**Background**

We supply linear and rotary axis modules to a large electronics manufacturer, which reopens our price every year. We need an AC servo motor in the common 60 mm frame size. It is a middle-priced product: cost counts, but a returned axis costs more than a saved part. The maker is a small-motor factory that winds by machine and assembles at hand benches. It will buy no inserting machines for this motor, and its casting and moulding tools may have one side action at most.

**Goals**

- 400 W from a 220 V three-phase drive: 1.27 N m at 3000 rpm and 2.8 A, and 3.81 N m peak within 9.3 A.
- Shaft load of 180 N radial at the middle of the projecting shaft and 90 N axial either way, with 20,000 h of bearing life at 3000 rpm.
- Absolute position over RS-485 from a 5 V supply. A 3.6 V battery in the drive keeps the count of turns while power is off.
- Winding no hotter than 130 °C at rated load, on a 250 x 250 x 6 mm aluminium plate in air of 40 °C.
- IP54.

**Constraints**

- 20,000 motors a year.
- Mounting: flange 60 mm square, pilot 50 h6 x 3 mm, and four M5 socket screws on a 70 mm circle at 45°, put in from the motor's side.
- Shaft 14 h6, ending 30 mm from the flange face, with a 5 x 5 mm key and an M5 thread 12 mm deep.
- At most 140 mm long behind the flange face, 80 mm high over the cable outlets (leads apart) and 1.6 kg.
- Two flying leads, at least 200 mm long, ending in four-way and nine-way Mini-Universal Mate-N-Lok connectors. Fitters pull and twist them; no solder joint or board plug may feel it.
- The frame is earthed through the power lead. Fuse, overload trip and safe torque-off are in the drive.

**Design reasoning**

### What the shaft and the drive ask

The bearings stand 73.5 mm apart, with the front one centred 9 mm behind the flange face. The 180 N acts 15 mm in front of that face, so the front bearing carries 180 x 97.5 / 73.5 = 239 N and the rear one 59 N. Shaft bending at the front bearing is 180 N x 24 mm = 4.3 N m, or 13 MPa in a 15 mm section. The standard shaft end sets the diameter, not strength.

The hard limit is current: 1.27 N m from 2.8 A needs 0.454 N m/A at the shaft, hot.

### Four choices that fix the layout

| Choice | Taken | Alternative | Why it loses |
|---|---|---|---|
| Teeth and poles | 12 and 10, one coil a tooth | 12 and 8 | Winding factor 0.866 against 0.933: 7% less torque an ampere, so the 44 mm stack grows to 47 mm with the magnets |
| Stator core | One-piece ring, needle wound | Separate teeth | More copper fits, but twelve teeth must be joined and trued in every motor, at a hand bench |
| Rear bearing | 6001, 28 mm outside | A second 6202, 35 mm | It cannot pass the 33.2 mm stator bore with the finished rotor |
| Encoder | Magnet on the shaft's tail, sensor on the axis | Optical disc | The disc needs clean assembly and a finely set gap |

From the flange face, the front shield runs to 8.5 mm, the housing to 80.5, the rear shield to 87 and the encoder cover to 124.5. The cover's screw heads end at 125.

### Torque from 2.8 A

Each phase has four coils of 48 turns in series. The gap torque is 1.5 x 2 x 192 x 0.933 x B x 0.044 m x 0.0166 m x 3.96 A = 1.55 B. The 1.35 N m that covers iron, seal and bearing drag needs a field wave of 0.87 T. Magnets 2.6 mm thick across a 0.5 mm magnetic gap give about 1.08 T at their middle, so this is within reach. I expect 0.46 N m/A, or 1.29 N m: a thin margin.

Two magnet rows stand 3° apart. Cogging repeats 60 times a turn, every 6°, so the rows oppose each other. At peak torque each of the 20 magnets passes on 3.81 / 0.0135 / 20 = 14 N, through glue and small ribs on the core. A glass wrap of 0.15 mm holds them and leaves 0.35 mm of running clearance.

### Getting the heat out

The 0.53 mm wire carries 12.7 A/mm². Copper loss is 1.5 x 3.4 ohm x 2.8² = 40 W cold and about 54 W hot. Air round the end turns would carry little of that, so epoxy fills the slots and bonds the wound stack to the housing.

The stack is shrunk in, 0.07 to 0.1 mm tight. At 105 °C aluminium outgrows steel by 56 x 11.4e-6 x 85 = 0.054 mm, so about 0.016 mm of grip remains in the widest bore, less the stack's own tolerance, which is still to be set. A 2 mm spring pin sets the stack's angle. Should the grip fail, it would carry about 140 N at peak torque.

### Holding the shaft

The front 6202 sits between a shoulder and a circlip. The rear 6001 floats in a seat with 0.02 mm of play, because housing and shaft differ by 73.5 x 11.9e-6 x 80 = 0.07 mm when hot. A wave washer loads it with 45 N.

A pull on the shaft meets a collar. Beyond the washer's 45 N, a push is held only by the front inner ring's grip, so that seat is ground to 15.004 to 15.010 mm. I estimate 370 N of hold against 90 N. Both bearings are 2Z C3, since tight seats use up clearance.

### Frame and pieces

The fluted section gives M5 heads of 8.5 mm a 9 mm lane from behind. It is constant along the housing, which suits an extrusion. The shields and the cover need pockets, bosses and ribs, so they are die-cast and then machined on their seats.

| Piece | Material | Process |
|---|---|---|
| Housing | aluminium 6063-T6 | extruded, sawn, bored, tapped, coated |
| Front and rear shield, encoder cover | aluminium A380 | die-cast, painted, machined |
| Stator and rotor laminations, 88 each | electrical steel M400-50A | progressive die, insulating coat |
| Slot liner, 12 | PET film | die-cut, folded hot |
| Tooth insulator, 2; encoder carrier | PBT-GF30 V0 | injection moulded |
| Connection and encoder boards | FR4 | etched |
| Shaft | steel C45 | turned, knurled, milled, ground |
| Balance ring, 2 | brass C260 | stamped |
| Encoder hub | brass C360 | turned |
| Power hood, encoder outlet | PA6-GF30 V0 | injection moulded |
| Gland | zinc | die-cast, drilled, tapped |
| Gaskets, grommets | rubber NBR | press moulded |
| Label | PET | die-cut |

Only the cover's die needs a slide, for the side opening. The outlet's slanted holes are drilled, which saves one there. Bearings, seals, magnets, pins, plugs and screws are bought.

### Leads that may be pulled

In the power hood a hexagonal ferrule, crimped on the jacket, sits in a nest that stops pull, push and twist. The phase wires run through a bushed slot to pads on the connection board, which joins the coils in star. The earth core is screwed to bare metal and lies in a loop, so it comes taut last.

In the encoder outlet a flanged ferrule is trapped between grommet and gland. The gland's bosses are only 4.8 mm across and would split in plastic, hence zinc. Its M2 screws enter 3.3 mm.

O-rings of 1 mm cord seal the three frame joints, and a lip seal lies in the pilot. Feet stop the hood's gasket at 20% squeeze.

### Order of work, and service

1. Stack and bond the core, fit insulators and liners, wind, and solder on the connection board.
2. Shrink the housing over it, pin it, pot it, and fit the power lead and hood.
3. Build and balance the rotor. Add both bearings and the front shield.
4. Guide the rotor in from the front, then close the rear shield.
5. Press in the lip seal, then fit hub, carrier and encoder board.
6. Plug in the encoder lead with the cover held behind the motor, and close the cover.
7. Fit the plugs on both leads, then the key and the label.

Four screws open the encoder. The wires' loop lets the cover stand back while the plug is worked. The front shield's screws are reached only with the motor off its machine.

### Check against the brief

- **Rated torque:** to be tested; 1.29 N m expected, under 2% above the target. If it falls short, stack and magnets must grow.
- **Peak torque:** to be tested; about 4.0 N m expected at 9.3 A, after saturation.
- **Shaft loads:** radial met: trebled for notches, 13 MPa is 39, against about 250 MPa for C45 in rotating bending; pull met by the collar, at under 2 MPa; the push depends on the ring's grip, to be tested.
- **Bearing life:** to be tested, since the grease may set it. Fatigue allows the 20,000 h: the front load is 0.56 x 239 + 2 x 135 = 404 N, and (7800 / 404)³ million turns is about 40,000 h.
- **Winding temperature:** to be tested; about 111 °C expected. There is no temperature sensor, so the drive's overload trip is the only guard.
- **Position and turn count:** to be tested, once the encoder board, which bears only its socket so far, has its sensor, turn counter and RS-485 driver.
- **IP54:** to be tested; the shaft lip is the weakest place.
- **Mounting and shaft end:** met: 60 mm flange, pilot 50 h6 x 3 mm, 5.5 mm holes on 70 mm at 45°; shaft 14 h6, 30 mm out, with a 5 x 5 mm key and an M5 thread 12 mm deep.
- **Length and height:** met, 125 mm of 140 and 72 mm of 80.
- **Mass:** met, about 1.4 kg by estimate against 1.6 kg: frame 0.38, wound stator 0.47, rotor and bearings 0.46, the rest 0.1.
- **Leads:** length met, about 280 and 210 mm up to the plugs, against 200 mm; pull and twist to be tested, as is the hold of the heat-shrink sleeve.
- **Earthing:** met at the housing; the path on through the joints to shields and cover is to be tested.
- **Tooling limits:** met, with one slide, in the cover's die, and no inserting machine.
- **Cost and volume:** not costed. Unit cost and bench hours for 20,000 motors a year must be worked out before release. The weak spot is 240,000 hand-folded liners a year. An inserting machine would be the first investment to reopen.

Thin metal is the other weak spot. The screw holes leave 0.9 mm of wall in the rear shield's ribs and about 0.6 mm at the rear of the cover's. Further in, they would crowd the sealed bores. This stays open: casting and drilling tolerances must be added up before the dies are cut, and the holes turned away from the flutes if a drill could break out.

design.py (build123d, millimetres) builds the pieces and their assembly, and ends with product, the parts list, where each made piece names the folder of its shop programs. Its other words: bodies: what moves as one, the first standing still; joins: how the copies of a body hold; joints: a tree, each at 0 in the pose drawn; flexible: thin and springy; cables: drawn only; order: each copy with the way it comes from, and how far; show: about six seconds of the product at work; stands: false if it is held, hung or bolted down; mounted: what a wall, door or bench holds; in_place: wound, tied or threaded where it sits; carries: the load of its use; yearly: how many are made in a year; spec: the ratings, loads, sizes and flows of such a product; drives: what moves each axis; tools: tool points with their payload; tolerances: datums, sizes and fits that matter, by piece. Part 1 of 2:

FILE: design.py
"""400 W AC servo motor with a 60 mm flange: 220 V, 2.8 A, 1.27 N m at 3000 rpm, 12 teeth, 10 poles.

The axis runs along x, from the flange face (x = 0) to the rear. Names that end in _X are stations on it.
Pieces on the axis are built with their z along it and their y up.
"""
from functools import cache
from math import atan2, cos, degrees, hypot, radians, sin, tan

from build123d import *


# Mounting face of a 60 frame servo motor: pilot 50 h6, four holes for M5 on a 70 circle
FRAME, FRAME_R, EAR_T = 60, 4, 6
PILOT_D, PILOT_H = 50, 3
MOUNT_PCD, MOUNT_D, MOUNT_SINK = 70, 5.5, 6.5
AXIS_Z = FRAME / 2

# Body
FLUTE_R, RIB_R = 4.5, 2
HOUSING_X, HOUSING_L, REAR_T, COVER_L = 8.5, 72, 6.5, 37.5
REAR_X = HOUSING_X + HOUSING_L
COVER_X = REAR_X + REAR_T
CASE_PCD, CASE_ANGLE = 64, 57
COVER_ANGLE = 90 - CASE_ANGLE
NOTCH_W, NOTCH_DEPTH = 6.6, 5.2
RELIEF_R, RELIEF_FROM, RELIEF_FRONT, RELIEF_REAR = 28.7, 13.2, 5.3, 2.5
M3, M3_CORE, M3_CLEAR, M25, M25_CORE, M25_CLEAR = 3, 2.5, 3.4, 2.5, 2.05, 2.9
M2, M2_CORE, M2_CLEAR = 2, 1.6, 2.4
CASE_THREAD_L, CASE_DRILL_L = 8.5, 10.5
COVER_END_T, THREAD_SPARE = 2.5, 0.7
LEAD_IN = 0.3
STOCK = 0.5  # on the machined faces of the castings
DRAFT_OUT, DRAFT_IN, COVER_DRAFT, COVER_DRAFT_IN, MOULD_DRAFT = 2, 3.5, 0.8, 1.7, 1

# Spigots, each with an O-ring at its root
SPIGOT_D, SPIGOT_L, SPIGOT_PLAY = 55, 3, 0.04
CORD, GROOVE_W, GROOVE_DEPTH = 1, 1.6, 0.8

# Bearings, ISO 15: bore, outside, width, outside of the inner ring
FRONT_BEARING, REAR_BEARING = (15, 35, 11, 21.4), (12, 28, 8, 17.1)
FRONT_BEARING_X, REAR_BEARING_X, RACE_DEPTH, FLOAT_PLAY = 3.5, 78.5, 0.3, 0.02
REAR_SEAT_D = REAR_BEARING[1] + FLOAT_PLAY
CIRCLIP_X = FRONT_BEARING_X + FRONT_BEARING[2]
CIRCLIP_T, CIRCLIP_GROOVE_D, CIRCLIP_GROOVE_W = 1.5, 37, 1.6  # DIN 472
WAVE_X = REAR_BEARING_X + REAR_BEARING[2]
WAVE_D, WAVE_BORE, WAVE_T, WAVE_H, WAVES = 27, 21, 0.3, 1.2, 3  # 2.2 high when free, it presses with 45 N
SEAL_D, SEAL_W = 25, 5
SEAL_STOP_D, BEARING_RELIEF_D = 22, 30
FRONT_BOSS_D, FRONT_BOSS_END, FRONT_POCKET_D, FRONT_POCKET_FLOOR = 41, 17.5, 50.6, 2
REAR_BOSS_D, REAR_POCKET_D, REAR_WALL, REAR_HOLE_D, CAST_RIB_T, CAST_R = 33, 51, 3, 20, 2, 0.6

# Shaft end 14 h6 x 30, with a key to DIN 6885 and an M5 centre hole
SHAFT_D, SHAFT_OUT, SHAFT_STEP_X, TIP_CHAMFER = 14, 30, -5, 0.5
KEY_W, KEY_L, KEYWAY_DEPTH, KEY_ANGLE = 5, 20, 3, -8
TIP_THREAD, TIP_CORE = 5, 4.2
TIP_THREAD_L, TIP_DRILL_L, CENTRE_D = 12, 15, 2.5
COLLAR_D, CORE_SEAT_D, NECK_D, TAIL_D, TAIL_END_X, TAIL_FLAT, TAIL_FLAT_L = 19, 16, 15, 8, 103, 0.5, 8
BEARING_GRIP, CORE_GRIP, KEY_GRIP, HUB_PLAY = 0.01, 0.04, 0.03, 0.02
FRONT_SEAT_BAND = 0.006  # the front bearing's seat stays tight, for its grip alone takes a push on the shaft
KEYWAY_W = KEY_W - KEY_GRIP  # 5 P9

# Stator. A tooth's sizes are measured out along its middle, and across it
TEETH, SHEETS, SHEET_T, STACK_X = 12, 88, 0.5, 24
STACK_L = SHEETS * SHEET_T
STACK_END_X = STACK_X + STACK_L
TOOTH_PITCH = 360 / TEETH
STATOR_D, STATOR_BORE, STATOR_GRIP = 56, 33.2, 0.1  # the widest H7 bore keeps 0.016 of this grip at 105 C
RIM_NOTCHES, RIM_NOTCH_W, RIM_NOTCH_DEPTH = 3, 2.1, 1.2
STATOR_PIN_D, STATOR_PIN_L, STATOR_PIN_X, STATOR_PIN_WALL, STATOR_PIN_GRIP = 2, 4, 63.5, 0.4, 0.06  # ISO 8752, 2.3 across when free
TOOTH_W, SHOE_BACK, YOKE_FACE, SLOT_MOUTH, SLOT_R = 3.8, 17.4, 25.2, 2.2, 0.5
LINER_T, LINER_OUT = 0.25, 1
PEG_D, PEG_L, PEG_AT, PEG_GRIP = 1.5, 2.5, 26, 0.09
SADDLE_H, SADDLE_R, CHEEK_H, POST_H = 1.8, 0.7, 5.8, 4
INNER_CHEEK, INNER_CHEEK_W, INSULATOR_D, BOARD_SEAT_L, BOARD_SEAT_W = 16.7, 7, 54.6, 1.6, 2.6
GATE_POCKET_W, GATE_POCKET_DEPTH, GATE_POCKET_R = 2.8, 0.7, 0.5
# Four coils a phase: 0.46 N m/A at the shaft when hot, 3.4 ohm between leads. Over its enamel the wire fills 68% of the room beside the needle's lane
TURNS, WIRE_D, NEEDLE_GAP = 48, 0.53, 1.6
PIN_D, PIN_L, PIN_DEPTH, PIN_AT, PIN_SIDE = 0.8, 6.2, 2.6, 25.9, 2.5
BARBS, BARB_L, BARB_GRIP = 3, 0.7, 0.09
LINK_BOARD_T, LINK_BOARD_D, LINK_BOARD_BORE, PIN_HOLE = 1.2, 54.8, 35, 1.1
LEAD_PAD_R, LEAD_PAD_ANGLES, LEAD_HOLE = 20.5, {"U": 90, "V": 106, "W": 74}, 0.8
RESIN_X, RESIN_CLEAR, CHANNEL_W, WELL_L, WELL_W = 17, 0.4, 1.8, 5, 3.4
LINK_BOARD_X = STACK_END_X + CHEEK_H

# Rotor: two rows of crowned magnets, half a cogging period apart
POLES, ROWS, SKEW = 10, 2, 3
ROW_L = STACK_L / ROWS
CORE_D, CORE_RIB_W, CORE_RIB_H = 27, 0.8, 0.6
MAGNET_T, MAGNET_EDGE, MAGNET_ARC, WRAP_T = 2.6, 1.5, 32, 0.15
BALANCE_D, BALANCE_T, BALANCE_PCD, BALANCE_HOLE, BALANCE_GRIP = 31, 2, 23.5, 3, 0.09
BALANCE_BORE = CORE_SEAT_D + CORE_GRIP - BALANCE_GRIP

# Magnetic absolute encoder
HUB_D, HUB_L, HUB_BORE_L, HUB_VENT_D, SET_SCREW_AT = 15, 13.5, 10, 4, 6
HUB_X = TAIL_END_X - HUB_BORE_L
TARGET_D, TARGET_T, GLUE_GAP = 6, 2.5, 0.05
CARRIER_X = COVER_X + SPIGOT_L
CARRIER_D, CARRIER_H, CARRIER_WALL, CARRIER_PILOT_H, CARRIER_POST_D = 44, 19, 2, 1.5, 6.6
CARRIER_PLAY, NEST_PLAY = 0.15, 0.3
BOARD_T, ENCODER_D, ENCODER_PCD, ENCODER_HOLE, LUG_ANGLES = 1.6, 41, 34.5, 2.7, (45, 135, 270)
ENCODER_X = CARRIER_X + CARRIER_H
SOCKET_W, SOCKET_L, SOCKET_H, SOCKET_AT, SOCKET_PITCH, SIGNALS = 12, 4, 4.2, 16.3, 1.25, 7  # JST GH
LOOP_R, LOOP_L, LOOP_PITCH = 3.2, 24, 1  # the wires' service loop behind the board

# Power hood. Heights are measured from the top of the housing
HOOD_X, HOOD_L, HOOD_W, HOOD_H = 48.5, 32.5, 35.4, 12
HOOD_KNEE_H, HOOD_KNEE_W, HOOD_TOP_W, HOOD_FRONT_LEAN, HOOD_REAR_LEAN = 6, 33.4, 27.4, 1.5, 2
HOOD_SCREW_AT, HOOD_SCREW_Y, HOOD_NOTCH_W, HOOD_SEAT_H = 13.8, 13.5, 6.4, 7
HOOD_WALL, HOOD_SCREW_L = 2, 10
GASKET_T, GASKET_SET, FOOT_W, FOOT_PLAY = 1, 0.8, 5, 0.4  # feet under the screws stop the gasket at 20% squeeze
POWER_D, POWER_H, CORE_WIRE_D = 6.4, 5, 1.6
POCKET_AT, POCKET_L, POCKET_W, POCKET_WALL = 2.8, 4.2, 11, 1.6
GROMMET_L, SQUEEZE, LEAD_GRIP = 3, 0.3, 0.4
FERRULE_AF, FERRULE_L, FERRULE_PLAY, CRIMP_GRIP, JACKET_SPARE = 8, 5, 0.2, 0.8, 1.5
WIRE_SLOT_X, WIRE_SLOT_W, WIRE_SLOT_L, SLOT_BUSH_H = 75.5, 5, 17, 1.8
EARTH_X, EARTH_Y, EARTH_ANGLE, LUG_T, LUG_L, EARTH_WINDOW_D, LUG_WINDOW_W = 70.3, 11.4, 263, 0.8, 9, 6.6, 3.2
EARTH_LOOP = [((27.8, -7.3, 8.4), (0, -1, 0)), ((24, -12.4, 5.1), (-8, 0, -7)), ((20.2, -7.3, 1.8), (0, 1, 0))]
LOCK_WASHER_D, LOCK_WASHER_BORE, LOCK_WASHER_T = 6, 3.2, 0.4  # DIN 6798 A

# Encoder outlet, on a pedestal of the cover. Heights as for the hood
OUTLET_X, OUTLET_L, OUTLET_W, OUTLET_R, OUTLET_H, PEDESTAL_H = 96, 23, 23, 1, 12, 5
OUTLET_TOP_W, OUTLET_REAR_LEAN, OUTLET_BROW_H, OUTLET_SLOPE = 19.6, 1.5, 8.2, 33
OUTLET_SCREW_AT, OUTLET_SCREW_Y, OUTLET_NOTCH_W, OUTLET_SEAT_H = 16.3, 8.2, 5.6, 6.8
OUTLET_ROOF, GLAND_WALL, OUTLET_SCREW_L, PEDESTAL_RIM, PEDESTAL_BOSS_R = 1.5, 2.7, 6, 2.3, 4.2
BEAD_W, BEAD_H, BEAD_SET = 1.2, 1.8, 1.4  # the outlet's gasket, in a rebate of the pedestal
SIGNAL_D, SIGNAL_AT, GLAND_SCREW_Y, GLAND_HEAD_D = 5.4, 4.7, 6.3, 4.4
SIGNAL_WIRE_D, SIGNAL_HOLE, GLAND_SCREW_L = 0.9, 5.6, 8
BUSH_D, BUSH_L, BUSH_SET, BUSH_EAR_D = 7.4, 2.5, 2, 4.4
SIGNAL_FERRULE_AF, FERRULE_FLANGE_D, FERRULE_FLANGE_T = 5.4, 7.6, 0.3
GLAND_L, GLAND_W, GLAND_T, GLAND_R = 17.6, 8, 2.5, 2.5
GLAND_BOSS_D, GLAND_BOSS_H, GLAND_ROOT_R = 4.8, 6.2, 0.5
GLAND_POST_W, GLAND_POST_L, GLAND_POSTS_APART = 1, 2, (5.8, 11.4)

LABEL_X, LABEL_L, LABEL_W, LABEL_R, LABEL_T, LABEL_RISE = 17, 53, 26, 3, 0.1, 1.5

# Plugs: Mini-Universal Mate-N-Lok caps
WAY_PITCH, CAP_L, CAP_RIM = 4.14, 23.7, 1.1
CAP_MOUTH_L, CAVITY_D, CAVITY_L, CAVITY_NECK_D = 10, 3, 12, 1.8
SHELL_L, SHELL_W, SHELL_T, SHELL_NOSE_L, SHELL_NOSE_W, CAP_IN_SHELL = 27.5, 22, 17.5, 8.5, 19.5, 16
SLEEVE_START, SLEEVE_END, SLEEVE_T = (57.5, 5, 117), (123, 5, 96.5), 0.4
POWER_CAP = Plane((126, 5, 93.5), x_dir=(7, 0, 8), z_dir=(8, -3, -7))
SIGNAL_SHELL = Plane((29.5, 33.5, 113.5), x_dir=(3, 1, 10), z_dir=(11, -3, -3))
POWER_RUN = [(30, -1, 64.5), (14, -2, 66.5), (-1, -2, 69), (-19, 0, 75), (-33, 4, 88), (-36.5, 6, 104), (-30, 7, 117.5),
             (-14.5, 6, 126.5), (-3, 6, 128.5), (10, 6, 128), (22, 6, 127), (38, 5, 123)]
SIGNAL_RUN = [(92, 0.5, 76.5), (76, 3, 78), (60, 5, 77.5), (38, 8, 73.5), (13, 10, 69), (-4.5, 11, 70.5), (-19.5, 13, 78.5),
              (-26, 16, 95), (-20.5, 20.5, 108), (-3, 28, 114.5), (12, 33, 114.5)]

BASE = (Align.CENTER, Align.CENTER, Align.MIN)
HANG = (Align.CENTER, Align.CENTER, Align.MAX)
FLIP = Rot(180, 0, 0)


def polar(r, angle):
    return r * cos(radians(angle)), r * sin(radians(angle))


def lean(height, angle):
    return height * tan(radians(angle))


def on_circle(d, count, start=0):
    return [polar(d / 2, start + 360 * k / count) for k in range(count)]


def outline(corners, plane=Plane.XY):
    """A face through corners (x, y), or (x, y, radius) where they are rounded."""
    turning = sum(a[0] * b[1] - a[1] * b[0] for a, b in zip(corners, corners[1:] + corners[:1]))
    with BuildSketch(mode=Mode.PRIVATE) as sketch:
        Polygon(*[c[:2] for c in corners[::1 if turning > 0 else -1]], align=None)
        for x, y, radius in (c for c in corners if len(c) > 2):
            fillet(sketch.vertices().sort_by_distance((x, y, 0))[0], radius)
    return plane * sketch.sketch.face()


def drafted(face, height, angle):
    """The face extruded by height, with its walls leaning in by angle."""
    way = face.normal_at() * (1 if height > 0 else -1)
    with BuildPart(mode=Mode.PRIVATE) as prism:
        extrude(face, abs(height), dir=way)
        draft([wall for wall in prism.faces() if abs(wall.normal_at().dot(way)) < 0.5], Plane(face.center(), z_dir=way), angle)
    return prism.part


def half_section(corners):
    """The section (r, z) of a round piece."""
    return outline(corners, Plane.XZ)


def quarters(corners):
    return [(*polar(hypot(x, y), degrees(atan2(y, x)) + 90 * k), *radius) for k in range(4) for x, y, *radius in corners]


def both_sides(corners):
    """Corners above the x axis, and their mirror images."""
    return [*corners, *[(x, -y, *radius) for x, y, *radius in reversed(corners) if y]]


def hexagon(across, z=0, start=0):
    return outline(on_circle(across / cos(radians(30)), 6, start), Plane.XY.offset(z))


def blind_thread(d, core, length, drilled):
    """The section of a tapped hole that runs from z = 0 along +z, with the drill's point."""
    return half_section([(0, 0), (d / 2, 0), (d / 2, length), (core / 2, length), (core / 2, drilled), (0, drilled + lean(core / 2, 20))])


def notch(x, y, width, way, z):
    """A round-ended notch about a screw, open toward the angle way."""
    with BuildSketch(Plane.XY.offset(z), mode=Mode.PRIVATE) as sketch:
        with Locations(Location((x, y), way)):
            with Locations((width / 2, 0)):
                SlotCenterToCenter(width, width)
    return sketch.sketch.face()


FLUTE_AT = polar(MOUNT_PCD / 2, 45)[0] - FLUTE_R
BODY_CORNERS = quarters([(FRAME / 2, FLUTE_AT, RIB_R), (FLUTE_AT, FLUTE_AT, FLUTE_R), (FLUTE_AT, FRAME / 2, RIB_R)])
MOUNT_HOLES = on_circle(MOUNT_PCD, 4, 45)
CASE_HOLES = on_circle(CASE_PCD, 4, CASE_ANGLE)
COVER_HOLES = on_circle(CASE_PCD, 4, COVER_ANGLE)
ENCODER_HOLES = on_circle(ENCODER_PCD, 2)
TOOTH_ANGLES = [90 + TOOTH_PITCH * k for k in range(TEETH)]
RIM_NOTCH_ANGLES = TOOTH_ANGLES[::TEETH // RIM_NOTCHES]
PEG_HOLES = on_circle(2 * PEG_AT, RIM_NOTCHES, -90)
COIL_FROM, COIL_TO = SHOE_BACK + LINER_T, YOKE_FACE - LINER_T
GATE_AT = INSULATOR_D / 2 - GATE_POCKET_DEPTH
PIN_X = STACK_END_X + POST_H - PIN_DEPTH
LEAD_PADS = [polar(LEAD_PAD_R, angle) for angle in LEAD_PAD_ANGLES.values()]
PIN_R, PIN_ANGLE = hypot(PIN_AT, PIN_SIDE), degrees(atan2(PIN_SIDE, PIN_AT))
PIN_HOLES = [polar(PIN_R, angle + side * PIN_ANGLE) for angle in TOOTH_ANGLES for side in (-1, 1)]
HOOD_SCREWS = [(HOOD_SCREW_AT, side * HOOD_SCREW_Y) for side in (-1, 1)]
OUTLET_SCREWS = [(OUTLET_SCREW_AT, side * OUTLET_SCREW_Y) for side in (-1, 1)]
SLOPE_RUN, SLOPE_RISE = polar(1, OUTLET_SLOPE)
GLAND_FACE = Plane((SIGNAL_AT * SLOPE_RUN, 0, OUTLET_BROW_H + SIGNAL_AT * SLOPE_RISE), x_dir=(SLOPE_RUN, 0, SLOPE_RISE), z_dir=(-SLOPE_RISE, 0, SLOPE_RUN))
GLAND_DEPTH = GLAND_WALL + BUSH_SET
GLAND_SCREWS = [(0, side * GLAND_SCREW_Y) for side in (-1, 1)]
HOOD_THREAD_L = HOOD_SCREW_L - HOOD_SEAT_H + THREAD_SPARE
OUTLET_THREAD_L = OUTLET_SCREW_L - OUTLET_SEAT_H + PEDESTAL_H + THREAD_SPARE
GLAND_THREAD_L = GLAND_SCREW_L - GLAND_DEPTH + THREAD_SPARE
GLAND_DRILL_L = GLAND_THREAD_L + THREAD_SPARE
POCKET_END = POCKET_AT + POCKET_L + POCKET_WALL
ANCHOR_END = POCKET_END + FERRULE_L + FERRULE_PLAY + POCKET_WALL


def top_of_body(z):
    """The top of a piece on the axis, with x to the rear from its station z."""
    return Plane((0, FRAME / 2, z), x_dir=(0, 0, 1), z_dir=(0, 1, 0))


def round_spigot(bore, face, way):
    """What is turned away round a spigot that stands on z = face and points along way."""
    r, root = (bore - SPIGOT_PLAY) / 2, bore / 2 - GROOVE_DEPTH
    steps = [(FRAME, 0), (root, 0), (root, GROOVE_W), (r, GROOVE_W), (r, SPIGOT_L - LEAD_IN), (r - LEAD_IN, SPIGOT_L), (FRAME, SPIGOT_L)]
    return half_section([(x, face + way * z) for x, z in steps])


# ---------------------------------------------------------------- frame

@cache
def front_shield_casting():
    spigot_end, boss_end, seat = HOUSING_X + SPIGOT_L, FRONT_BOSS_END, FRONT_BEARING[1] / 2 - STOCK
    relief, stop, pilot, seal = FRONT_BEARING_X - STOCK, SEAL_W - PILOT_H - STOCK, PILOT_D / 2 + STOCK, SEAL_D / 2 - STOCK
    with BuildPart() as casting:
        add(drafted(outline(quarters([(FRAME / 2, FRAME / 2, FRAME_R)]), Plane.XY.offset(EAR_T)), -EAR_T - STOCK, DRAFT_OUT))
        add(drafted(outline(BODY_CORNERS, Plane.XY.offset(EAR_T)), HOUSING_X + STOCK - EAR_T, DRAFT_OUT))
        Cylinder(pilot, 2 * boss_end, mode=Mode.SUBTRACT)
        revolve(half_section([
            (seal, -PILOT_H), (pilot, -PILOT_H), (pilot + lean(PILOT_H, DRAFT_IN), -STOCK), (SPIGOT_D / 2 + STOCK + lean(SPIGOT_L, DRAFT_IN), HOUSING_X),
            (SPIGOT_D / 2 + STOCK, spigot_end), (FRONT_POCKET_D / 2, spigot_end),
            (FRONT_POCKET_D / 2 - lean(spigot_end - FRONT_POCKET_FLOOR, DRAFT_IN), FRONT_POCKET_FLOOR, 1),
            (FRONT_BOSS_D / 2 + lean(boss_end - FRONT_POCKET_FLOOR, DRAFT_OUT), FRONT_POCKET_FLOOR, 1), (FRONT_BOSS_D / 2, boss_end),
            (seat + STOCK / 2, boss_end), (seat - STOCK / 2, FRONT_BEARING_X + STOCK, 1), (BEARING_RELIEF_D / 2, FRONT_BEARING_X + STOCK),
            (BEARING_RELIEF_D / 2 - 1, relief, 1), (SEAL_STOP_D / 2 - STOCK, relief), (SEAL_STOP_D / 2 - 1.5 * STOCK, stop),
            (seal - lean(SEAL_W, DRAFT_IN), stop, 0.8)]), Axis.Z)
        with BuildSketch(Plane.XY.offset(FRONT_POCKET_FLOOR - STOCK)):
            with PolarLocations((FRONT_BOSS_D + FRONT_POCKET_D) / 4, 8):
                Rectangle((FRONT_POCKET_D - FRONT_BOSS_D) / 2 + 1, CAST_RIB_T + STOCK)
        extrude(amount=HOUSING_X - FRONT_POCKET_FLOOR, taper=DRAFT_IN)
        fillet(casting.edges(Select.NEW), CAST_R)
        for k, (x, y) in enumerate(CASE_HOLES):
            add(drafted(notch(x, y, NOTCH_W, 90 + 90 * k, -STOCK), NOTCH_DEPTH + STOCK, DRAFT_IN), mode=Mode.SUBTRACT)
    return casting.part


def make_front_shield():
    seat, seal, stop = FRONT_BEARING[1] / 2, SEAL_D / 2, SEAL_W - PILOT_H
    with BuildPart() as shield:
        add(front_shield_casting())
        # Flange face and pilot, left bright
        revolve(half_section([(FRAME, 0), (PILOT_D / 2, 0), (PILOT_D / 2, LEAD_IN - PILOT_H), (PILOT_D / 2 - LEAD_IN, -PILOT_H), (FRAME, -PILOT_H)]),
                Axis.Z, mode=Mode.SUBTRACT)
        revolve(round_spigot(SPIGOT_D, HOUSING_X, 1), Axis.Z, mode=Mode.SUBTRACT)
        # Seal seat, bearing seat and circlip groove
        revolve(half_section([
            (0, -PILOT_H), (seal + LEAD_IN, -PILOT_H), (seal, LEAD_IN - PILOT_H), (seal, stop), (SEAL_STOP_D / 2, stop), (SEAL_STOP_D / 2, FRONT_BEARING_X),
            (seat, FRONT_BEARING_X), (seat, CIRCLIP_X), (CIRCLIP_GROOVE_D / 2, CIRCLIP_X), (CIRCLIP_GROOVE_D / 2, CIRCLIP_X + CIRCLIP_GROOVE_W),
            (seat, CIRCLIP_X + CIRCLIP_GROOVE_W), (seat, FRONT_BOSS_END - LEAD_IN), (seat + LEAD_IN, FRONT_BOSS_END), (0, FRONT_BOSS_END)]),
            Axis.Z, mode=Mode.SUBTRACT)
        with Locations(Plane.XY.reverse()):
            with Locations(*MOUNT_HOLES):
                CounterSinkHole(MOUNT_D / 2, MOUNT_SINK / 2, counter_sink_angle=90)
        with Locations(*CASE_HOLES):
            Hole(M3_CLEAR / 2)
    return shield.part


def make_housing():
    front, rear, shoulder = SPIGOT_D / 2, STATOR_D / 2, STACK_X - HOUSING_X
    top = top_of_body(-HOUSING_X)
    with BuildPart() as tapped:
        revolve(blind_thread(M3, M3_CORE, CASE_THREAD_L, CASE_DRILL_L), Axis.Z)
    with BuildPart() as hood_thread:
        revolve(blind_thread(M25, M25_CORE, HOOD_THREAD_L, HOOD_THREAD_L + THREAD_SPARE), Axis.Z)
    with BuildPart() as housing:
        extrude(outline(BODY_CORNERS), HOUSING_L)
        revolve(half_section([(0, 0), (front + LEAD_IN, 0), (front, LEAD_IN), (front, shoulder), (rear, shoulder), (rear, HOUSING_L - LEAD_IN),
                              (rear + LEAD_IN, HOUSING_L), (0, HOUSING_L)]), Axis.Z, mode=Mode.SUBTRACT)
        with Locations(*CASE_HOLES):
            with Locations(Location(), Location((0, 0, HOUSING_L), (180, 0, 0))):
                add(tapped.part, mode=Mode.SUBTRACT)
        # The hood's threads lie outside its gasket, and are blind
        with Locations(top):
            with Locations(*[Pos(HOOD_X + x, y) * FLIP for x, y in HOOD_SCREWS]):
                add(hood_thread.part, mode=Mode.SUBTRACT)
        # Inside the gasket: the slot for the phase wires, the earth screw's thread, and the stator pin's hole
        with BuildSketch(top):
            with Locations((WIRE_SLOT_X, 0)):
                SlotOverall(WIRE_SLOT_L, WIRE_SLOT_W, rotation=90)
            with Locations((EARTH_X, EARTH_Y)):
                Circle(M3 / 2)
            with Locations((STATOR_PIN_X, 0)):
                Circle(STATOR_PIN_D / 2)
        extrude(amount=-FRAME / 4, mode=Mode.SUBTRACT)
    return housing.part


REAR_END = REAR_T + SPIGOT_L
REAR_SEAT_FLOOR = WAVE_X + WAVE_H - REAR_X


@cache
def rear_shield_casting():
    floor, seat, hole = REAR_END - REAR_WALL, REAR_BEARING[1] / 2 - STOCK, REAR_HOLE_D / 2 - STOCK
    front, rear, flare = STATOR_D / 2 + STOCK, SPIGOT_D / 2 + STOCK, lean(SPIGOT_L, DRAFT_IN)
    with BuildPart() as casting:
        add(drafted(outline(BODY_CORNERS, Plane.XY.offset(-STOCK)), REAR_T + 2 * STOCK, DRAFT_OUT))
        Cylinder(REAR_POCKET_D / 2 + 1, FRAME, mode=Mode.SUBTRACT)
        revolve(half_section([
            (seat + STOCK / 2, -SPIGOT_L), (REAR_BOSS_D / 2, -SPIGOT_L), (REAR_BOSS_D / 2 + lean(floor + SPIGOT_L, DRAFT_IN), floor, 1.5),
            (REAR_POCKET_D / 2 - lean(floor + SPIGOT_L, DRAFT_IN), floor, 1.5), (REAR_POCKET_D / 2, -SPIGOT_L), (front, -SPIGOT_L), (front + flare, 0),
            (rear + flare, REAR_T), (rear, REAR_END + STOCK), (hole, REAR_END + STOCK), (hole - flare, REAR_SEAT_FLOOR - STOCK),
            (seat - STOCK / 2, REAR_SEAT_FLOOR - STOCK, 1)]), Axis.Z)
        # Ribs, and two bosses for the encoder's screws
        pocket_floor = Plane.XY.offset(floor + STOCK).reverse()
        with BuildSketch(pocket_floor):
            with PolarLocations((REAR_BOSS_D + REAR_POCKET_D) / 4, 4, 45):
                Rectangle((REAR_POCKET_D - REAR_BOSS_D) / 2 + 1, CAST_RIB_T + STOCK)
        extrude(amount=floor, taper=DRAFT_IN)
        fillet(casting.edges(Select.NEW), CAST_R)
        with BuildSketch(pocket_floor):
            with Locations(*ENCODER_HOLES):
                Circle(M25 + STOCK)
        extrude(amount=REAR_WALL, taper=DRAFT_IN)
    return casting.part


def make_rear_shield():
    seat, hole = REAR_SEAT_D / 2, REAR_HOLE_D / 2
    with BuildPart() as shield:
        add(rear_shield_casting())
        split(bisect_by=Plane.XY.offset(REAR_END), keep=Keep.BOTTOM)
        revolve(round_spigot(STATOR_D, 0, -1), Axis.Z, mode=Mode.SUBTRACT)
        revolve(round_spigot(SPIGOT_D, REAR_T, 1), Axis.Z, mode=Mode.SUBTRACT)
        revolve(half_section([(0, -SPIGOT_L), (seat + LEAD_IN, -SPIGOT_L), (seat, LEAD_IN - SPIGOT_L), (seat, REAR_SEAT_FLOOR), (hole, REAR_SEAT_FLOOR),
                              (hole, REAR_END - LEAD_IN), (hole + LEAD_IN, REAR_END), (0, REAR_END)]), Axis.Z, mode=Mode.SUBTRACT)
        for places, d in ((CASE_HOLES, M3_CLEAR), (COVER_HOLES, M3), (ENCODER_HOLES, M25)):
            with Locations(*places):
                Hole(d / 2)
    return shield.part


def rib_reliefs(angle, z, depth):
    """The ends of the four ribs from that angle on, which are left off to make room for screw heads."""
    side, (out, up) = 90 * round(angle / 90), polar(1, COVER_ANGLE)
    hand, flute = 1 if angle > side else -1, FLUTE_AT + RIB_R
    corners = [(CASE_PCD / 2, RELIEF_FROM), ((RELIEF_R - RELIEF_FROM * up) / out, RELIEF_FROM, 1.5), (flute, (RELIEF_R - flute * out) / up, 1.5),
               (flute, flute + 1), (CASE_PCD / 2, flute + 1)]
    relief = drafted(outline([(x, hand * y, *radius) for x, y, *radius in corners], Plane.XY.offset(z)), depth, DRAFT_IN)
    return [Rot(0, 0, 90 * k) * relief for k in range(4)]


def cover_room():
    mouth, depth = SPIGOT_D / 2 - STOCK, COVER_L - COVER_END_T
    return half_section([(0, -STOCK), (mouth, -STOCK), (mouth - lean(depth, COVER_DRAFT_IN), depth, 1.5), (0, depth)])


def opening_corners(wider=0):
    """The way for the encoder lead through the pedestal; it runs on between the two screws."""
    rim, boss = PEDESTAL_RIM - wider, PEDESTAL_BOSS_R - wider
    wide, narrow, end = OUTLET_W / 2 - rim, OUTLET_SCREW_Y - boss, OUTLET_SCREW_AT - boss
    return both_sides([(rim, wide, 1 + wider), (end, wide, 1 + wider), (end, narrow, 4 - wider), (OUTLET_L - rim, narrow, 2 + wider)])


def cover_opening():
    return drafted(outline(opening_corners(), top_of_body(OUTLET_X - COVER_X).offset(PEDESTAL_H)), -PEDESTAL_H - 7, DRAFT_IN)


@cache
def cover_casting():
    top, sunk = top_of_body(OUTLET_X - COVER_X), 1
    spread = lean(PEDESTAL_H + sunk, DRAFT_IN)
    with BuildPart() as casting:
        add(drafted(outline(BODY_CORNERS, Plane.XY.offset(-STOCK)), COVER_L + STOCK, COVER_DRAFT))
        fillet(casting.edges().group_by(Axis.Z)[-1], 0.6)
        with BuildSketch(top.offset(-sunk)):
            with Locations((OUTLET_L / 2, 0)):
                RectangleRounded(OUTLET_L + 2 * spread, OUTLET_W + 2 * spread, OUTLET_R + spread)
        extrude(amount=PEDESTAL_H + sunk, taper=DRAFT_IN)
        roof = next(face for face in casting.faces() if face.inner_wires())
        fillet(roof.inner_wires()[0].edges(), 1)
        revolve(cover_room(), Axis.Z, mode=Mode.SUBTRACT)
        add(cover_opening(), mode=Mode.SUBTRACT)
        add(drafted(outline(opening_corners(BEAD_W), top.offset(PEDESTAL_H)), -BEAD_SET, DRAFT_IN), mode=Mode.SUBTRACT)
        add(rib_reliefs(CASE_ANGLE, -STOCK, RELIEF_FRONT + STOCK), mode=Mode.SUBTRACT)
        add(rib_reliefs(COVER_ANGLE, COVER_L, -RELIEF_REAR), mode=Mode.SUBTRACT)
    return casting.part


def make_encoder_cover():
    bore, depth = SPIGOT_D / 2, SPIGOT_L + STOCK
    with BuildPart() as outlet_thread:
        revolve(blind_thread(M25, M25_CORE, OUTLET_THREAD_L, OUTLET_THREAD_L + 2 * THREAD_SPARE), Axis.Z)
    with BuildPart() as cover:
        add(cover_casting())
        split(bisect_by=Plane.XY)
        revolve(half_section([(0, 0), (bore + LEAD_IN, 0), (bore, LEAD_IN), (bore, depth), (0, depth)]), Axis.Z, mode=Mode.SUBTRACT)
        with Locations(*COVER_HOLES):
            Hole(M3_CLEAR / 2)
        with Locations(top_of_body(OUTLET_X - COVER_X).offset(PEDESTAL_H)):
            with Locations(*[Pos(x, y) * FLIP for x, y in OUTLET_SCREWS]):
                add(outlet_thread.part, mode=Mode.SUBTRACT)
    return cover.part


def make_label():
    with BuildPart() as label:
        with BuildSketch():
            RectangleRounded(LABEL_L, LABEL_W, LABEL_R)
        extrude(amount=LABEL_T)
    return label.part


# ---------------------------------------------------------------- stator

def beside_slot(out, across):
    """A point of the tooth above the slot that lies on the x axis."""
    return polar(hypot(out, across), TOOTH_PITCH / 2 - degrees(atan2(across, out)))


def slot_corners():
    half = radians(TOOTH_PITCH / 2)
    tip = (SHOE_BACK - SLOT_MOUTH / 2 * sin(half)) / cos(half)
    return both_sides([(STATOR_BORE / 2 - 1, SLOT_MOUTH / 2, 0.3), (tip, SLOT_MOUTH / 2, 0.3), (*beside_slot(SHOE_BACK, TOOTH_W / 2), SLOT_R),
                       (*beside_slot(YOKE_FACE, TOOTH_W / 2), SLOT_R), (YOKE_FACE / cos(half), 0, SLOT_R)])


def rim_notch_corners():
    """The notch that the stator pin stands in, on the x axis; each phase has one behind a tooth."""
    return both_sides([(STATOR_D / 2 + out, RIM_NOTCH_W / 2, 0.3) for out in (-RIM_NOTCH_DEPTH, 0.5)])


def stator_section():
    slot, rim_notch = outline(slot_corners()), outline(rim_notch_corners())
    with BuildSketch(mode=Mode.PRIVATE) as section:
        Circle((STATOR_D + STATOR_GRIP) / 2)
        Circle(STATOR_BORE / 2, mode=Mode.SUBTRACT)
        with PolarLocations(0, TEETH, TOOTH_PITCH / 2):
            add(slot, mode=Mode.SUBTRACT)
        with PolarLocations(0, RIM_NOTCHES, RIM_NOTCH_ANGLES[0]):
            add(rim_notch, mode=Mode.SUBTRACT)
    return section.sketch.face()


def make_stator_lamination():
    with BuildPart() as lamination:
        extrude(stator_section(), SHEET_T)
        with Locations(*PEG_HOLES):
            Hole(PEG_D / 2)
    return lamination.part


STATOR_PIN = Plane((0, STATOR_D / 2 - RIM_NOTCH_DEPTH, STATOR_PIN_X), x_dir=(0, 0, 1), z_dir=(0, 1, 0))


def make_stator_pin():
    """A slotted spring pin through the housing's wall; it clocks the stack and keys it against turning."""
    r, bore = (STATOR_PIN_D + STATOR_PIN_GRIP) / 2, STATOR_PIN_D / 2 - STATOR_PIN_WALL
    with BuildPart() as pin:
        Cylinder(r, STATOR_PIN_L, align=BASE)
        chamfer(pin.edges().filter_by(GeomType.CIRCLE), STATOR_PIN_WALL / 2)
        Hole(bore)
        Box(STATOR_PIN_D, STATOR_PIN_WALL / 2, STATOR_PIN_L, align=(Align.MIN, Align.CENTER, Align.MIN), mode=Mode.SUBTRACT)
    return pin.part


def to_lane(out):
    """From a tooth's middle across to the needle's lane."""
    return lean(out, TOOTH_PITCH / 2) - NEEDLE_GAP / 2 / cos(radians(TOOTH_PITCH / 2))


def liner_line(inset):
    """The liner's course round a slot, at that distance from the iron."""
    radius, flank = SLOT_R - inset, TOOTH_W / 2 + inset
    return both_sides([beside_slot(SHOE_BACK + inset, to_lane(COIL_FROM)), (*beside_slot(SHOE_BACK + inset, flank), radius),
                       (*beside_slot(YOKE_FACE - inset, flank), radius), ((YOKE_FACE - inset) / cos(radians(TOOTH_PITCH / 2)), 0, radius)])


LINER_L = STACK_L + 2 * LINER_OUT


def make_slot_liner():
    """Folded film. Its lips run past the tooth tips to the coil's edge, and it stands out at both ends of the stack."""
    with BuildPart() as liner:
        extrude(outline(liner_line(0) + liner_line(LINER_T)[::-1]), LINER_L)
    return liner.part


def liner_rebates():
    """The room under an insulator for the ends of the liners."""
    slot = outline(slot_corners())
    with BuildPart(mode=Mode.PRIVATE) as rebates:
        for angle in TOOTH_ANGLES:
            extrude(Rot(0, 0, angle + TOOTH_PITCH / 2) * slot, SADDLE_H - SADDLE_R)
    return rebates.part


@cache
def insulator_form():
    """A rim with a saddle for the wire, an inner cheek and a seat for the board at each tooth."""
    with BuildPart() as tooth:
        with Locations(((COIL_FROM + COIL_TO) / 2, 0)):
            Box(COIL_TO - COIL_FROM + 1, TOOTH_W + 2 * LINER_T, SADDLE_H, align=BASE)
        fillet(tooth.edges().filter_by(Axis.X).group_by(Axis.Z)[-1], SADDLE_R)
        extrude(outline(both_sides([(INNER_CHEEK - 1, INNER_CHEEK_W / 2), (COIL_FROM, INNER_CHEEK_W / 2)])), POST_H, taper=MOULD_DRAFT / 2)
    with BuildPart() as form:
        Cone(INSULATOR_D / 2, INSULATOR_D / 2 - lean(POST_H, MOULD_DRAFT), POST_H, align=BASE)
        add(drafted(outline(on_circle(2 * COIL_TO / cos(radians(TOOTH_PITCH / 2)), TEETH, TOOTH_PITCH / 2)), POST_H, -MOULD_DRAFT), mode=Mode.SUBTRACT)
        with PolarLocations(0, TEETH):
            add(tooth.part)
        Cone(INNER_CHEEK, INNER_CHEEK + lean(POST_H, MOULD_DRAFT), POST_H, align=BASE, mode=Mode.SUBTRACT)
        with BuildSketch(Plane.XY.offset(POST_H)):
            with PolarLocations(PIN_AT, TEETH):
                Rectangle(BOARD_SEAT_L, BOARD_SEAT_W)
        extrude(amount=CHEEK_H - POST_H, taper=MOULD_DRAFT)
    return form.part


def make_tooth_insulator():
    """One ring covers all twelve teeth at an end of the stack; three tight pegs hold it there for winding."""
    with BuildPart() as insulator:
        add(insulator_form())
        add(liner_rebates(), mode=Mode.SUBTRACT)
        with Locations(*PEG_HOLES):
            Cylinder((PEG_D + PEG_GRIP) / 2, PEG_L, align=HANG)
        chamfer(insulator.edges().group_by(Axis.Z)[0], LEAD_IN)
        with Locations(*[(x, y, POST_H) for x, y in PIN_HOLES]):
            Hole(PIN_D / 2, PIN_DEPTH)
        # The gate lies in a pocket of the rim, so that its vestige clears the housing's bore
        pocket = outline(both_sides([(GATE_AT, GATE_POCKET_W / 2, GATE_POCKET_R), (STATOR_D / 2, GATE_POCKET_W / 2)]))
        add(drafted(pocket, CHEEK_H, -MOULD_DRAFT), mode=Mode.SUBTRACT)
    return insulator.part


def coil_form(inner, outer):
    """The outside of a coil between two stations of its tooth, with its two ends wrapped round the pins."""
    width, length = TOOTH_W + 2 * LINER_T, STACK_L + 2 * SADDLE_H
    with BuildPart(mode=Mode.PRIVATE) as form:
        for out in (inner, outer):
            build = to_lane(out) - width / 2
            with BuildSketch(Plane.YZ.offset(out)):
                RectangleRounded(width + 2 * build, length + 2 * build, SADDLE_R + build)
        loft(ruled=True)
        with BuildSketch(Plane.XY.offset(STACK_L / 2 + POST_H)):
            with Locations((PIN_AT, -PIN_SIDE), (PIN_AT, PIN_SIDE)):
                Circle(PIN_D / 2 + WIRE_D - 0.05)
                Rectangle(PIN_AT - COIL_TO + 0.2, WIRE_D, align=(Align.MAX, Align.CENTER))
        extrude(amount=WIRE_D)
    return form.part


def make_coil():
    """The winding of one tooth; the turns are drawn as one body"""
    with BuildPart() as coil:
        add(coil_form(COIL_FROM, COIL_TO))
        with BuildSketch(Plane.YZ):
            RectangleRounded(TOOTH_W + 2 * LINER_T, STACK_L + 2 * SADDLE_H, SADDLE_R)
        extrude(amount=STATOR_D / 2, mode=Mode.SUBTRACT)
        chamfer([edge for face in coil.faces().filter_by(Axis.X) for wire in face.inner_wires() if wire.length > STACK_L for edge in wire.edges()], 0.15)
        with Locations(*[(PIN_AT, side * PIN_SIDE, STACK_L / 2) for side in (-1, 1)]):
            Hole(PIN_D / 2)
    return coil.part


def make_terminal_pin():
    """The barbs on its foot hold it in the insulator."""
    r = PIN_D / 2
    barbs = [(r + out, LEAD_IN + BARB_L * k) for k in range(1, BARBS + 1) for out in (BARB_GRIP / 2, 0)]
    with BuildPart() as pin:
        revolve(half_section([(0, 0), (r / 2, 0), (r, LEAD_IN), *barbs, (r, PIN_L - LEAD_IN), (r / 2, PIN_L), (0, PIN_L)]), Axis.Z)
    return pin.part


def make_connection_board():
    with BuildPart() as board:
        with BuildSketch():
            Circle(LINK_BOARD_D / 2)
            Circle(LINK_BOARD_BORE / 2, mode=Mode.SUBTRACT)
            with Locations(*PIN_HOLES):
                Circle(PIN_HOLE / 2, mode=Mode.SUBTRACT)
            with Locations(*LEAD_PADS):
                Circle(LEAD_HOLE / 2, mode=Mode.SUBTRACT)
        extrude(amount=LINK_BOARD_T)
    return board.part


def make_potting():
    """Epoxy, cast in the housing round a mandrel under vacuum. It fills the slots and their mouths, and buries end turns, board and pins, the tips 1.5 deep."""
    bore, boss, front, rear = STATOR_BORE / 2, FRONT_BOSS_D / 2 + 1, FRONT_BOSS_END + RESIN_CLEAR, REAR_X - SPIGOT_L - RESIN_CLEAR
    wound, liner = coil_form(SHOE_BACK, YOKE_FACE), make_slot_liner()
    with BuildPart() as potting:
        revolve(half_section([(bore, front + 0.5), (bore + 0.5, front), (boss, front), (boss + 1, RESIN_X), (SPIGOT_D / 2, RESIN_X), (SPIGOT_D / 2, STACK_X),
                              (STATOR_D / 2, STACK_X), (STATOR_D / 2, rear), (bore, rear)]), Axis.Z)
        extrude(Pos(0, 0, STACK_X) * stator_section(), STACK_L, mode=Mode.SUBTRACT)
        # The resin that runs into the insulators' rebates, and round the vestiges in their gate pockets, is left off
        with Locations(Pos(0, 0, STACK_END_X), Pos(0, 0, STACK_X) * Rot(0, 180, 0)):
            add(insulator_form(), mode=Mode.SUBTRACT)
        with Locations((0, 0, STACK_X + STACK_L / 2)):
            with PolarLocations(0, TEETH):
                add(wound, mode=Mode.SUBTRACT)
        with Locations((0, 0, STACK_X - LINER_OUT)):
            with PolarLocations(0, TEETH, TOOTH_PITCH / 2):
                add(liner, mode=Mode.SUBTRACT)
        with Locations((0, 0, LINK_BOARD_X)):
            add(ring(LINK_BOARD_BORE, LINK_BOARD_D, LINK_BOARD_T), mode=Mode.SUBTRACT)
        with Locations(*[(x, y, PIN_X) for x, y in PIN_HOLES]):
            Cylinder(PIN_D / 2, PIN_L, align=BASE, mode=Mode.SUBTRACT)
        with Locations(STATOR_PIN):
            Box(RIM_NOTCH_W, RIM_NOTCH_W, STATOR_PIN_L, align=BASE, mode=Mode.SUBTRACT)
        # A core in the wire slot leaves a channel for each phase wire, and a well over its pad
        with BuildSketch(Plane.XY.offset(LINK_BOARD_X + LINK_BOARD_T)):
            with Locations(*LEAD_PADS):
                SlotOverall(WELL_L, WELL_W, rotation=90)
                Rectangle(CHANNEL_W, FRAME / 4, align=(Align.CENTER, Align.MIN))
        extrude(amount=SPIGOT_L, mode=Mode.SUBTRACT)
    return potting.part


# ---------------------------------------------------------------- rotor

COLLAR_END_X, CORE_SEAT_END_X = STACK_X - BALANCE_T, STACK_END_X + BALANCE_T + 1
SEAL_TRACK_D = FRONT_BEARING[0] + BEARING_GRIP
# Steps of the shaft, from each end to the collar: diameter, station where it begins, chamfer
FRONT_STEPS = [(SHAFT_D, -SHAFT_OUT, TIP_CHAMFER), (SEAL_TRACK_D, SHAFT_STEP_X, (SEAL_TRACK_D - SHAFT_D) / 2), (COLLAR_D, CIRCLIP_X, LEAD_IN)]
REAR_STEPS = [(TAIL_D - HUB_PLAY, TAIL_END_X, TIP_CHAMFER), (REAR_BEARING[0] + BEARING_GRIP, WAVE_X + TIP_CHAMFER, TIP_CHAMFER),
              (NECK_D, REAR_BEARING_X, LEAD_IN), (CORE_SEAT_D + CORE_GRIP, CORE_SEAT_END_X, (CORE_SEAT_D + CORE_GRIP - NECK_D) / 2),
              (COLLAR_D, COLLAR_END_X, LEAD_IN)]


def stepped(steps, way):
    """The outline (r, z) over steps that rise along way."""
    points = []
    for d, z, edge in steps:
        points += [(points[-1][0], z)] if points and d / 2 - edge > points[-1][0] + 0.01 else []
        points += [(d / 2 - edge, z), (d / 2, z + way * edge)]
    return points


def key_outline(plane, width):
    """A key with one round end, from the shaft's tip along x."""
    with BuildSketch(plane, mode=Mode.PRIVATE) as sketch:
        SlotOverall(2 * KEY_L, width)
        split(bisect_by=Plane.YZ)
    return sketch.sketch.face()


KEYWAY_FLOOR = Plane((SHAFT_D / 2 - KEYWAY_DEPTH, 0, -SHAFT_OUT), x_dir=(0, 0, 1), z_dir=(1, 0, 0))


def make_shaft():
    """The core's seat has a straight knurl, which bites into the punched bores; it is drawn plain"""
    with BuildPart() as shaft:
        revolve(half_section([(0, -SHAFT_OUT), *stepped(FRONT_STEPS, 1), *stepped(REAR_STEPS, -1)[::-1], (0, TAIL_END_X)]), Axis.Z)
        revolve(Pos(0, 0, -SHAFT_OUT) * blind_thread(TIP_THREAD, TIP_CORE, TIP_THREAD_L, TIP_DRILL_L), Axis.Z, mode=Mode.SUBTRACT)
        with Locations(Plane.XY.offset(-SHAFT_OUT).reverse()):
            CounterSinkHole(TIP_CORE / 2, TIP_THREAD / 2 + LEAD_IN, 3, counter_sink_angle=60)
        with Locations((0, 0, TAIL_END_X)):
            Cone(0, CENTRE_D / 2, lean(CENTRE_D / 2, 60), align=HANG, mode=Mode.SUBTRACT)
        extrude(key_outline(KEYWAY_FLOOR, KEYWAY_W), KEY_W, mode=Mode.SUBTRACT)
        with Locations((TAIL_D / 2 - TAIL_FLAT, 0, TAIL_END_X)):
            Box(TAIL_D, TAIL_D, TAIL_FLAT_L, align=(Align.MIN, Align.CENTER, Align.MAX), mode=Mode.SUBTRACT)
    return shaft.part


def make_key():
    with BuildPart() as key:
        extrude(key_outline(Plane.XY, KEY_W), KEY_W)
        chamfer(key.edges().group_by(Axis.Z)[0] + key.edges().group_by(Axis.Z)[-1], 0.2)
    return key.part


def make_rotor_lamination():
    with BuildPart() as lamination:
        with BuildSketch():
            Circle(CORE_D / 2)
            with PolarLocations(CORE_D / 2, POLES, 180 / POLES):
                RectangleRounded(2 * CORE_RIB_H, CORE_RIB_W, 0.3)
            Circle(CORE_SEAT_D / 2, mode=Mode.SUBTRACT)
        extrude(amount=SHEET_T)
    return lamination.part


def make_magnet():
    seat, edge, half = CORE_D / 2, CORE_D / 2 + MAGNET_EDGE, MAGNET_ARC / 2
    with BuildPart() as magnet:
        with BuildSketch():
            with BuildLine():
                ThreePointArc(polar(seat, -half), (seat, 0), polar(seat, half))
                ThreePointArc(polar(edge, -half), (seat + MAGNET_T, 0), polar(edge, half))
                Line(polar(seat, half), polar(edge, half))
                Line(polar(seat, -half), polar(edge, -half))
            make_face()
        extrude(amount=ROW_L)
    return magnet.part


def ring(bore, outside, height, edge=0):
    with BuildPart() as part:
        with BuildSketch():
            Circle(outside / 2)
            if bore:
                Circle(bore / 2, mode=Mode.SUBTRACT)
        extrude(amount=height)
        if edge:
            chamfer(part.edges().filter_by(GeomType.CIRCLE), edge)
    return part.part


def make_magnet_wrap():
    return ring(CORE_D + 2 * MAGNET_T, CORE_D + 2 * (MAGNET_T + WRAP_T), STACK_L)


def make_balance_ring():
    with BuildPart() as balance:
        with BuildSketch():
            Circle(BALANCE_D / 2)
            Circle(BALANCE_BORE / 2, mode=Mode.SUBTRACT)
            with PolarLocations(BALANCE_PCD / 2, POLES):
                Circle(BALANCE_HOLE / 2, mode=Mode.SUBTRACT)
        extrude(amount=BALANCE_T)
    return balance.part


def make_balance_weight():
    return ring(0, BALANCE_HOLE, BALANCE_T)

# ---------------------------------------------------------------- bearings and seals

def ball_track(bearing, play):
    bore, outside, width, shoulder = bearing
    ball = (outside - bore) / 8
    return Pos(0, 0, width / 2) * Solid.make_torus(shoulder / 2 - RACE_DEPTH + ball, ball + play)


def make_inner_ring(bearing):
    bore, _, width, shoulder = bearing
    with BuildPart() as inner:
        add(ring(bore, shoulder, width))
        add(ball_track(bearing, 0.02), mode=Mode.SUBTRACT)
    return inner.part


def make_outer_ring(bearing):
    _, outside, width, shoulder = bearing
    with BuildPart() as outer:
        add(ring(shoulder + 0.5, outside, width, LEAD_IN))
        add(ball_track(bearing, 0))
    return outer.part


def make_circlip():
    r = CIRCLIP_GROOVE_D / 2
    with BuildPart() as circlip:
        with BuildSketch():
            Circle(r)
            with Locations((0.7, 0)):
                Circle(r - 2.7, mode=Mode.SUBTRACT)
            with Locations((r, 0)):
                Rectangle(r, 7, mode=Mode.SUBTRACT)
            with Locations(polar(r - 3, 16), polar(r - 3, -16)):
                Circle(2.4)
                Circle(1.1, mode=Mode.SUBTRACT)
        extrude(amount=CIRCLIP_T)
    return circlip.part


def make_wave_washer():
    def wave(d):
        return Edge.make_spline([Vector(*polar(d / 2, a), (WAVE_H - WAVE_T) * (1 + cos(radians(WAVES * a))) / 2) for a in range(0, 360, 10)], periodic=True)

    with BuildPart() as washer:
        add(Solid.extrude(Face.make_surface_from_curves(wave(WAVE_BORE), wave(WAVE_D)), (0, 0, WAVE_T)))
    return washer.part


def make_lip_seal():
    r, lip = SEAL_D / 2 + 0.1, FRONT_BEARING[0] / 2
    with BuildPart() as seal:
        revolve(half_section([(r - 1.5, 0), (r - LEAD_IN, 0), (r, LEAD_IN), (r, SEAL_W - 0.5), (r - 0.5, SEAL_W), (lip + 0.8, SEAL_W), (lip + 0.8, 3),
                              (lip - 0.2, 1.4), (lip + 0.5, 0.4), (lip + 1.9, 0.4), (lip + 1.9, SEAL_W - 1.3), (r - 1.5, SEAL_W - 1.3)]), Axis.Z)
    return seal.part


def make_o_ring(bore):
    with BuildPart() as o_ring:
        Torus((bore + CORD) / 2, CORD / 2)
    return o_ring.part


# ---------------------------------------------------------------- encoder

def make_encoder_hub():
    r, bore, vent, pocket = HUB_D / 2, TAIL_D / 2, HUB_VENT_D / 2, (TARGET_D + GLUE_GAP) / 2
    with BuildPart() as hub:
        revolve(half_section([(bore + LEAD_IN, 0), (r - LEAD_IN, 0), (r, LEAD_IN), (r, HUB_L - LEAD_IN), (r - LEAD_IN, HUB_L), (pocket + LEAD_IN, HUB_L),
                              (pocket, HUB_L - LEAD_IN), (pocket, HUB_L - TARGET_T), (vent, HUB_L - TARGET_T), (vent, HUB_BORE_L), (bore, HUB_BORE_L),
                              (bore, LEAD_IN)]), Axis.Z)
        with Locations(Plane((r, 0, SET_SCREW_AT), z_dir=(1, 0, 0))):
            Hole(M3 / 2, r)
    return hub.part


def make_encoder_magnet():
    return ring(0, TARGET_D, TARGET_T, 0.2)


def make_encoder_carrier():
    r, pilot, top, wall = CARRIER_D / 2, (REAR_HOLE_D - CARRIER_PLAY) / 2, CARRIER_H + BOARD_T, CARRIER_WALL
    rim, nest = r - lean(top, MOULD_DRAFT), (ENCODER_D + NEST_PLAY) / 2
    with BuildPart() as carrier:
        revolve(half_section([(pilot - wall, -CARRIER_PILOT_H), (pilot - LEAD_IN, -CARRIER_PILOT_H), (pilot, LEAD_IN - CARRIER_PILOT_H), (pilot, 0), (r, 0),
                              (r - lean(CARRIER_H, MOULD_DRAFT), CARRIER_H), (r - wall, CARRIER_H), (r - wall - lean(CARRIER_H, MOULD_DRAFT), wall, 1),
                              (pilot - wall + 0.1, wall)]), Axis.Z)
        # Three lugs centre the board
        for angle in LUG_ANGLES:
            lug = half_section([(nest, CARRIER_H), (rim, CARRIER_H), (rim, top), (nest + 0.1, top)])
            revolve(Rot(0, 0, angle - 15) * lug, Axis.Z, 30)
        with BuildSketch():
            with Locations(*ENCODER_HOLES):
                Circle(CARRIER_POST_D / 2)
        extrude(amount=CARRIER_H, taper=MOULD_DRAFT / 2)
        with BuildSketch():
            with Locations(*ENCODER_HOLES):
                Circle(M25_CLEAR / 2 + lean(CARRIER_H, MOULD_DRAFT / 2))
        extrude(amount=CARRIER_H, taper=MOULD_DRAFT / 2, mode=Mode.SUBTRACT)
        # Window for the plug
        with BuildSketch(Plane((0, r, CARRIER_H), x_dir=(1, 0, 0), z_dir=(0, 0, -1))):
            Rectangle(SOCKET_W + 4, 12)
        extrude(amount=SOCKET_H + 3, taper=3 * MOULD_DRAFT, mode=Mode.SUBTRACT)
    return carrier.part


def make_encoder_board():
    with BuildPart() as board:
        with BuildSketch():
            Circle(ENCODER_D / 2)
            with Locations(*ENCODER_HOLES):
                Circle(ENCODER_HOLE / 2, mode=Mode.SUBTRACT)
        extrude(amount=BOARD_T)
    return board.part


def board_plug_section(plane):
    """The plug's section, with a rib on one side as its key."""
    w, h = SOCKET_W / 2 - 1, SOCKET_H / 2
    return outline([(-w, h - 1.4), (w, h - 1.4), (w, h + 1), (2, h + 1), (2, h + 1.5), (-2, h + 1.5), (-2, h + 1), (-w, h + 1)], plane)


def make_board_socket():
    with BuildPart() as socket:
        Box(SOCKET_W, SOCKET_L, SOCKET_H, align=BASE)
        extrude(board_plug_section(Plane.XZ.offset(-SOCKET_L / 2)), SOCKET_L - 1, mode=Mode.SUBTRACT)
    return socket.part


def make_board_plug():
    with BuildPart() as plug:
        extrude(board_plug_section(Plane.XZ.offset(SOCKET_L / 2 - 1)), -(SOCKET_L + 1))
    return plug.part


# ---------------------------------------------------------------- outlets

def crossed(side, end):
    """The body that has this side view (x, z) and this half end view (y, z)."""
    with BuildPart(mode=Mode.PRIVATE) as form:
        extrude(outline(side, Plane.XZ), FRAME, both=True)
        extrude(outline([*end, *[(-y, z) for y, z in reversed(end)]], Plane.YZ), FRAME, both=True, mode=Mode.INTERSECT)
    return form.part


def hood_form(wall):
    """The hood's body; with wall, the room in it."""
    top, rear = HOOD_H - wall, HOOD_L - wall
    front = wall + HOOD_FRONT_LEAN * (top - GASKET_SET) / (HOOD_H - GASKET_SET)
    return crossed([(wall, GASKET_SET), (rear, GASKET_SET), (rear - lean(HOOD_KNEE_H, MOULD_DRAFT), HOOD_KNEE_H), (rear - HOOD_REAR_LEAN + wall / 4, top), (front, top)],
                   [(HOOD_W / 2 - wall, GASKET_SET), (HOOD_KNEE_W / 2 - wall, HOOD_KNEE_H), (HOOD_TOP_W / 2 - 0.6 * wall, top)])


def screw_notches(screws, width, top, floor):
    """Notches about a pair of screws, open to the two sides."""
    return [drafted(notch(x, y, width, 90 if y > 0 else -90, top), floor - top, MOULD_DRAFT) for x, y in screws]


def screw_feet(screws, width):
    """Feet that hang from z = 0 under a pair of screws, out to the sides of a piece of that width."""
    with BuildPart(mode=Mode.PRIVATE) as feet:
        add(screw_notches(screws, FOOT_W, 0, -GASKET_SET))
        Box(2 * FRAME, width, FRAME, mode=Mode.INTERSECT)
    return feet.part


def foot_notches(screws):
    """What a gasket leaves free round the feet."""
    return [notch(x, y, FOOT_W + FOOT_PLAY, 90 if y > 0 else -90, 0) for x, y in screws]


def pocket_plan(start, length, width):
    """A rectangle on the gasket, about the lead."""
    return outline(both_sides([(start, width / 2), (start + length, width / 2)]), Plane.XY.offset(GASKET_SET))
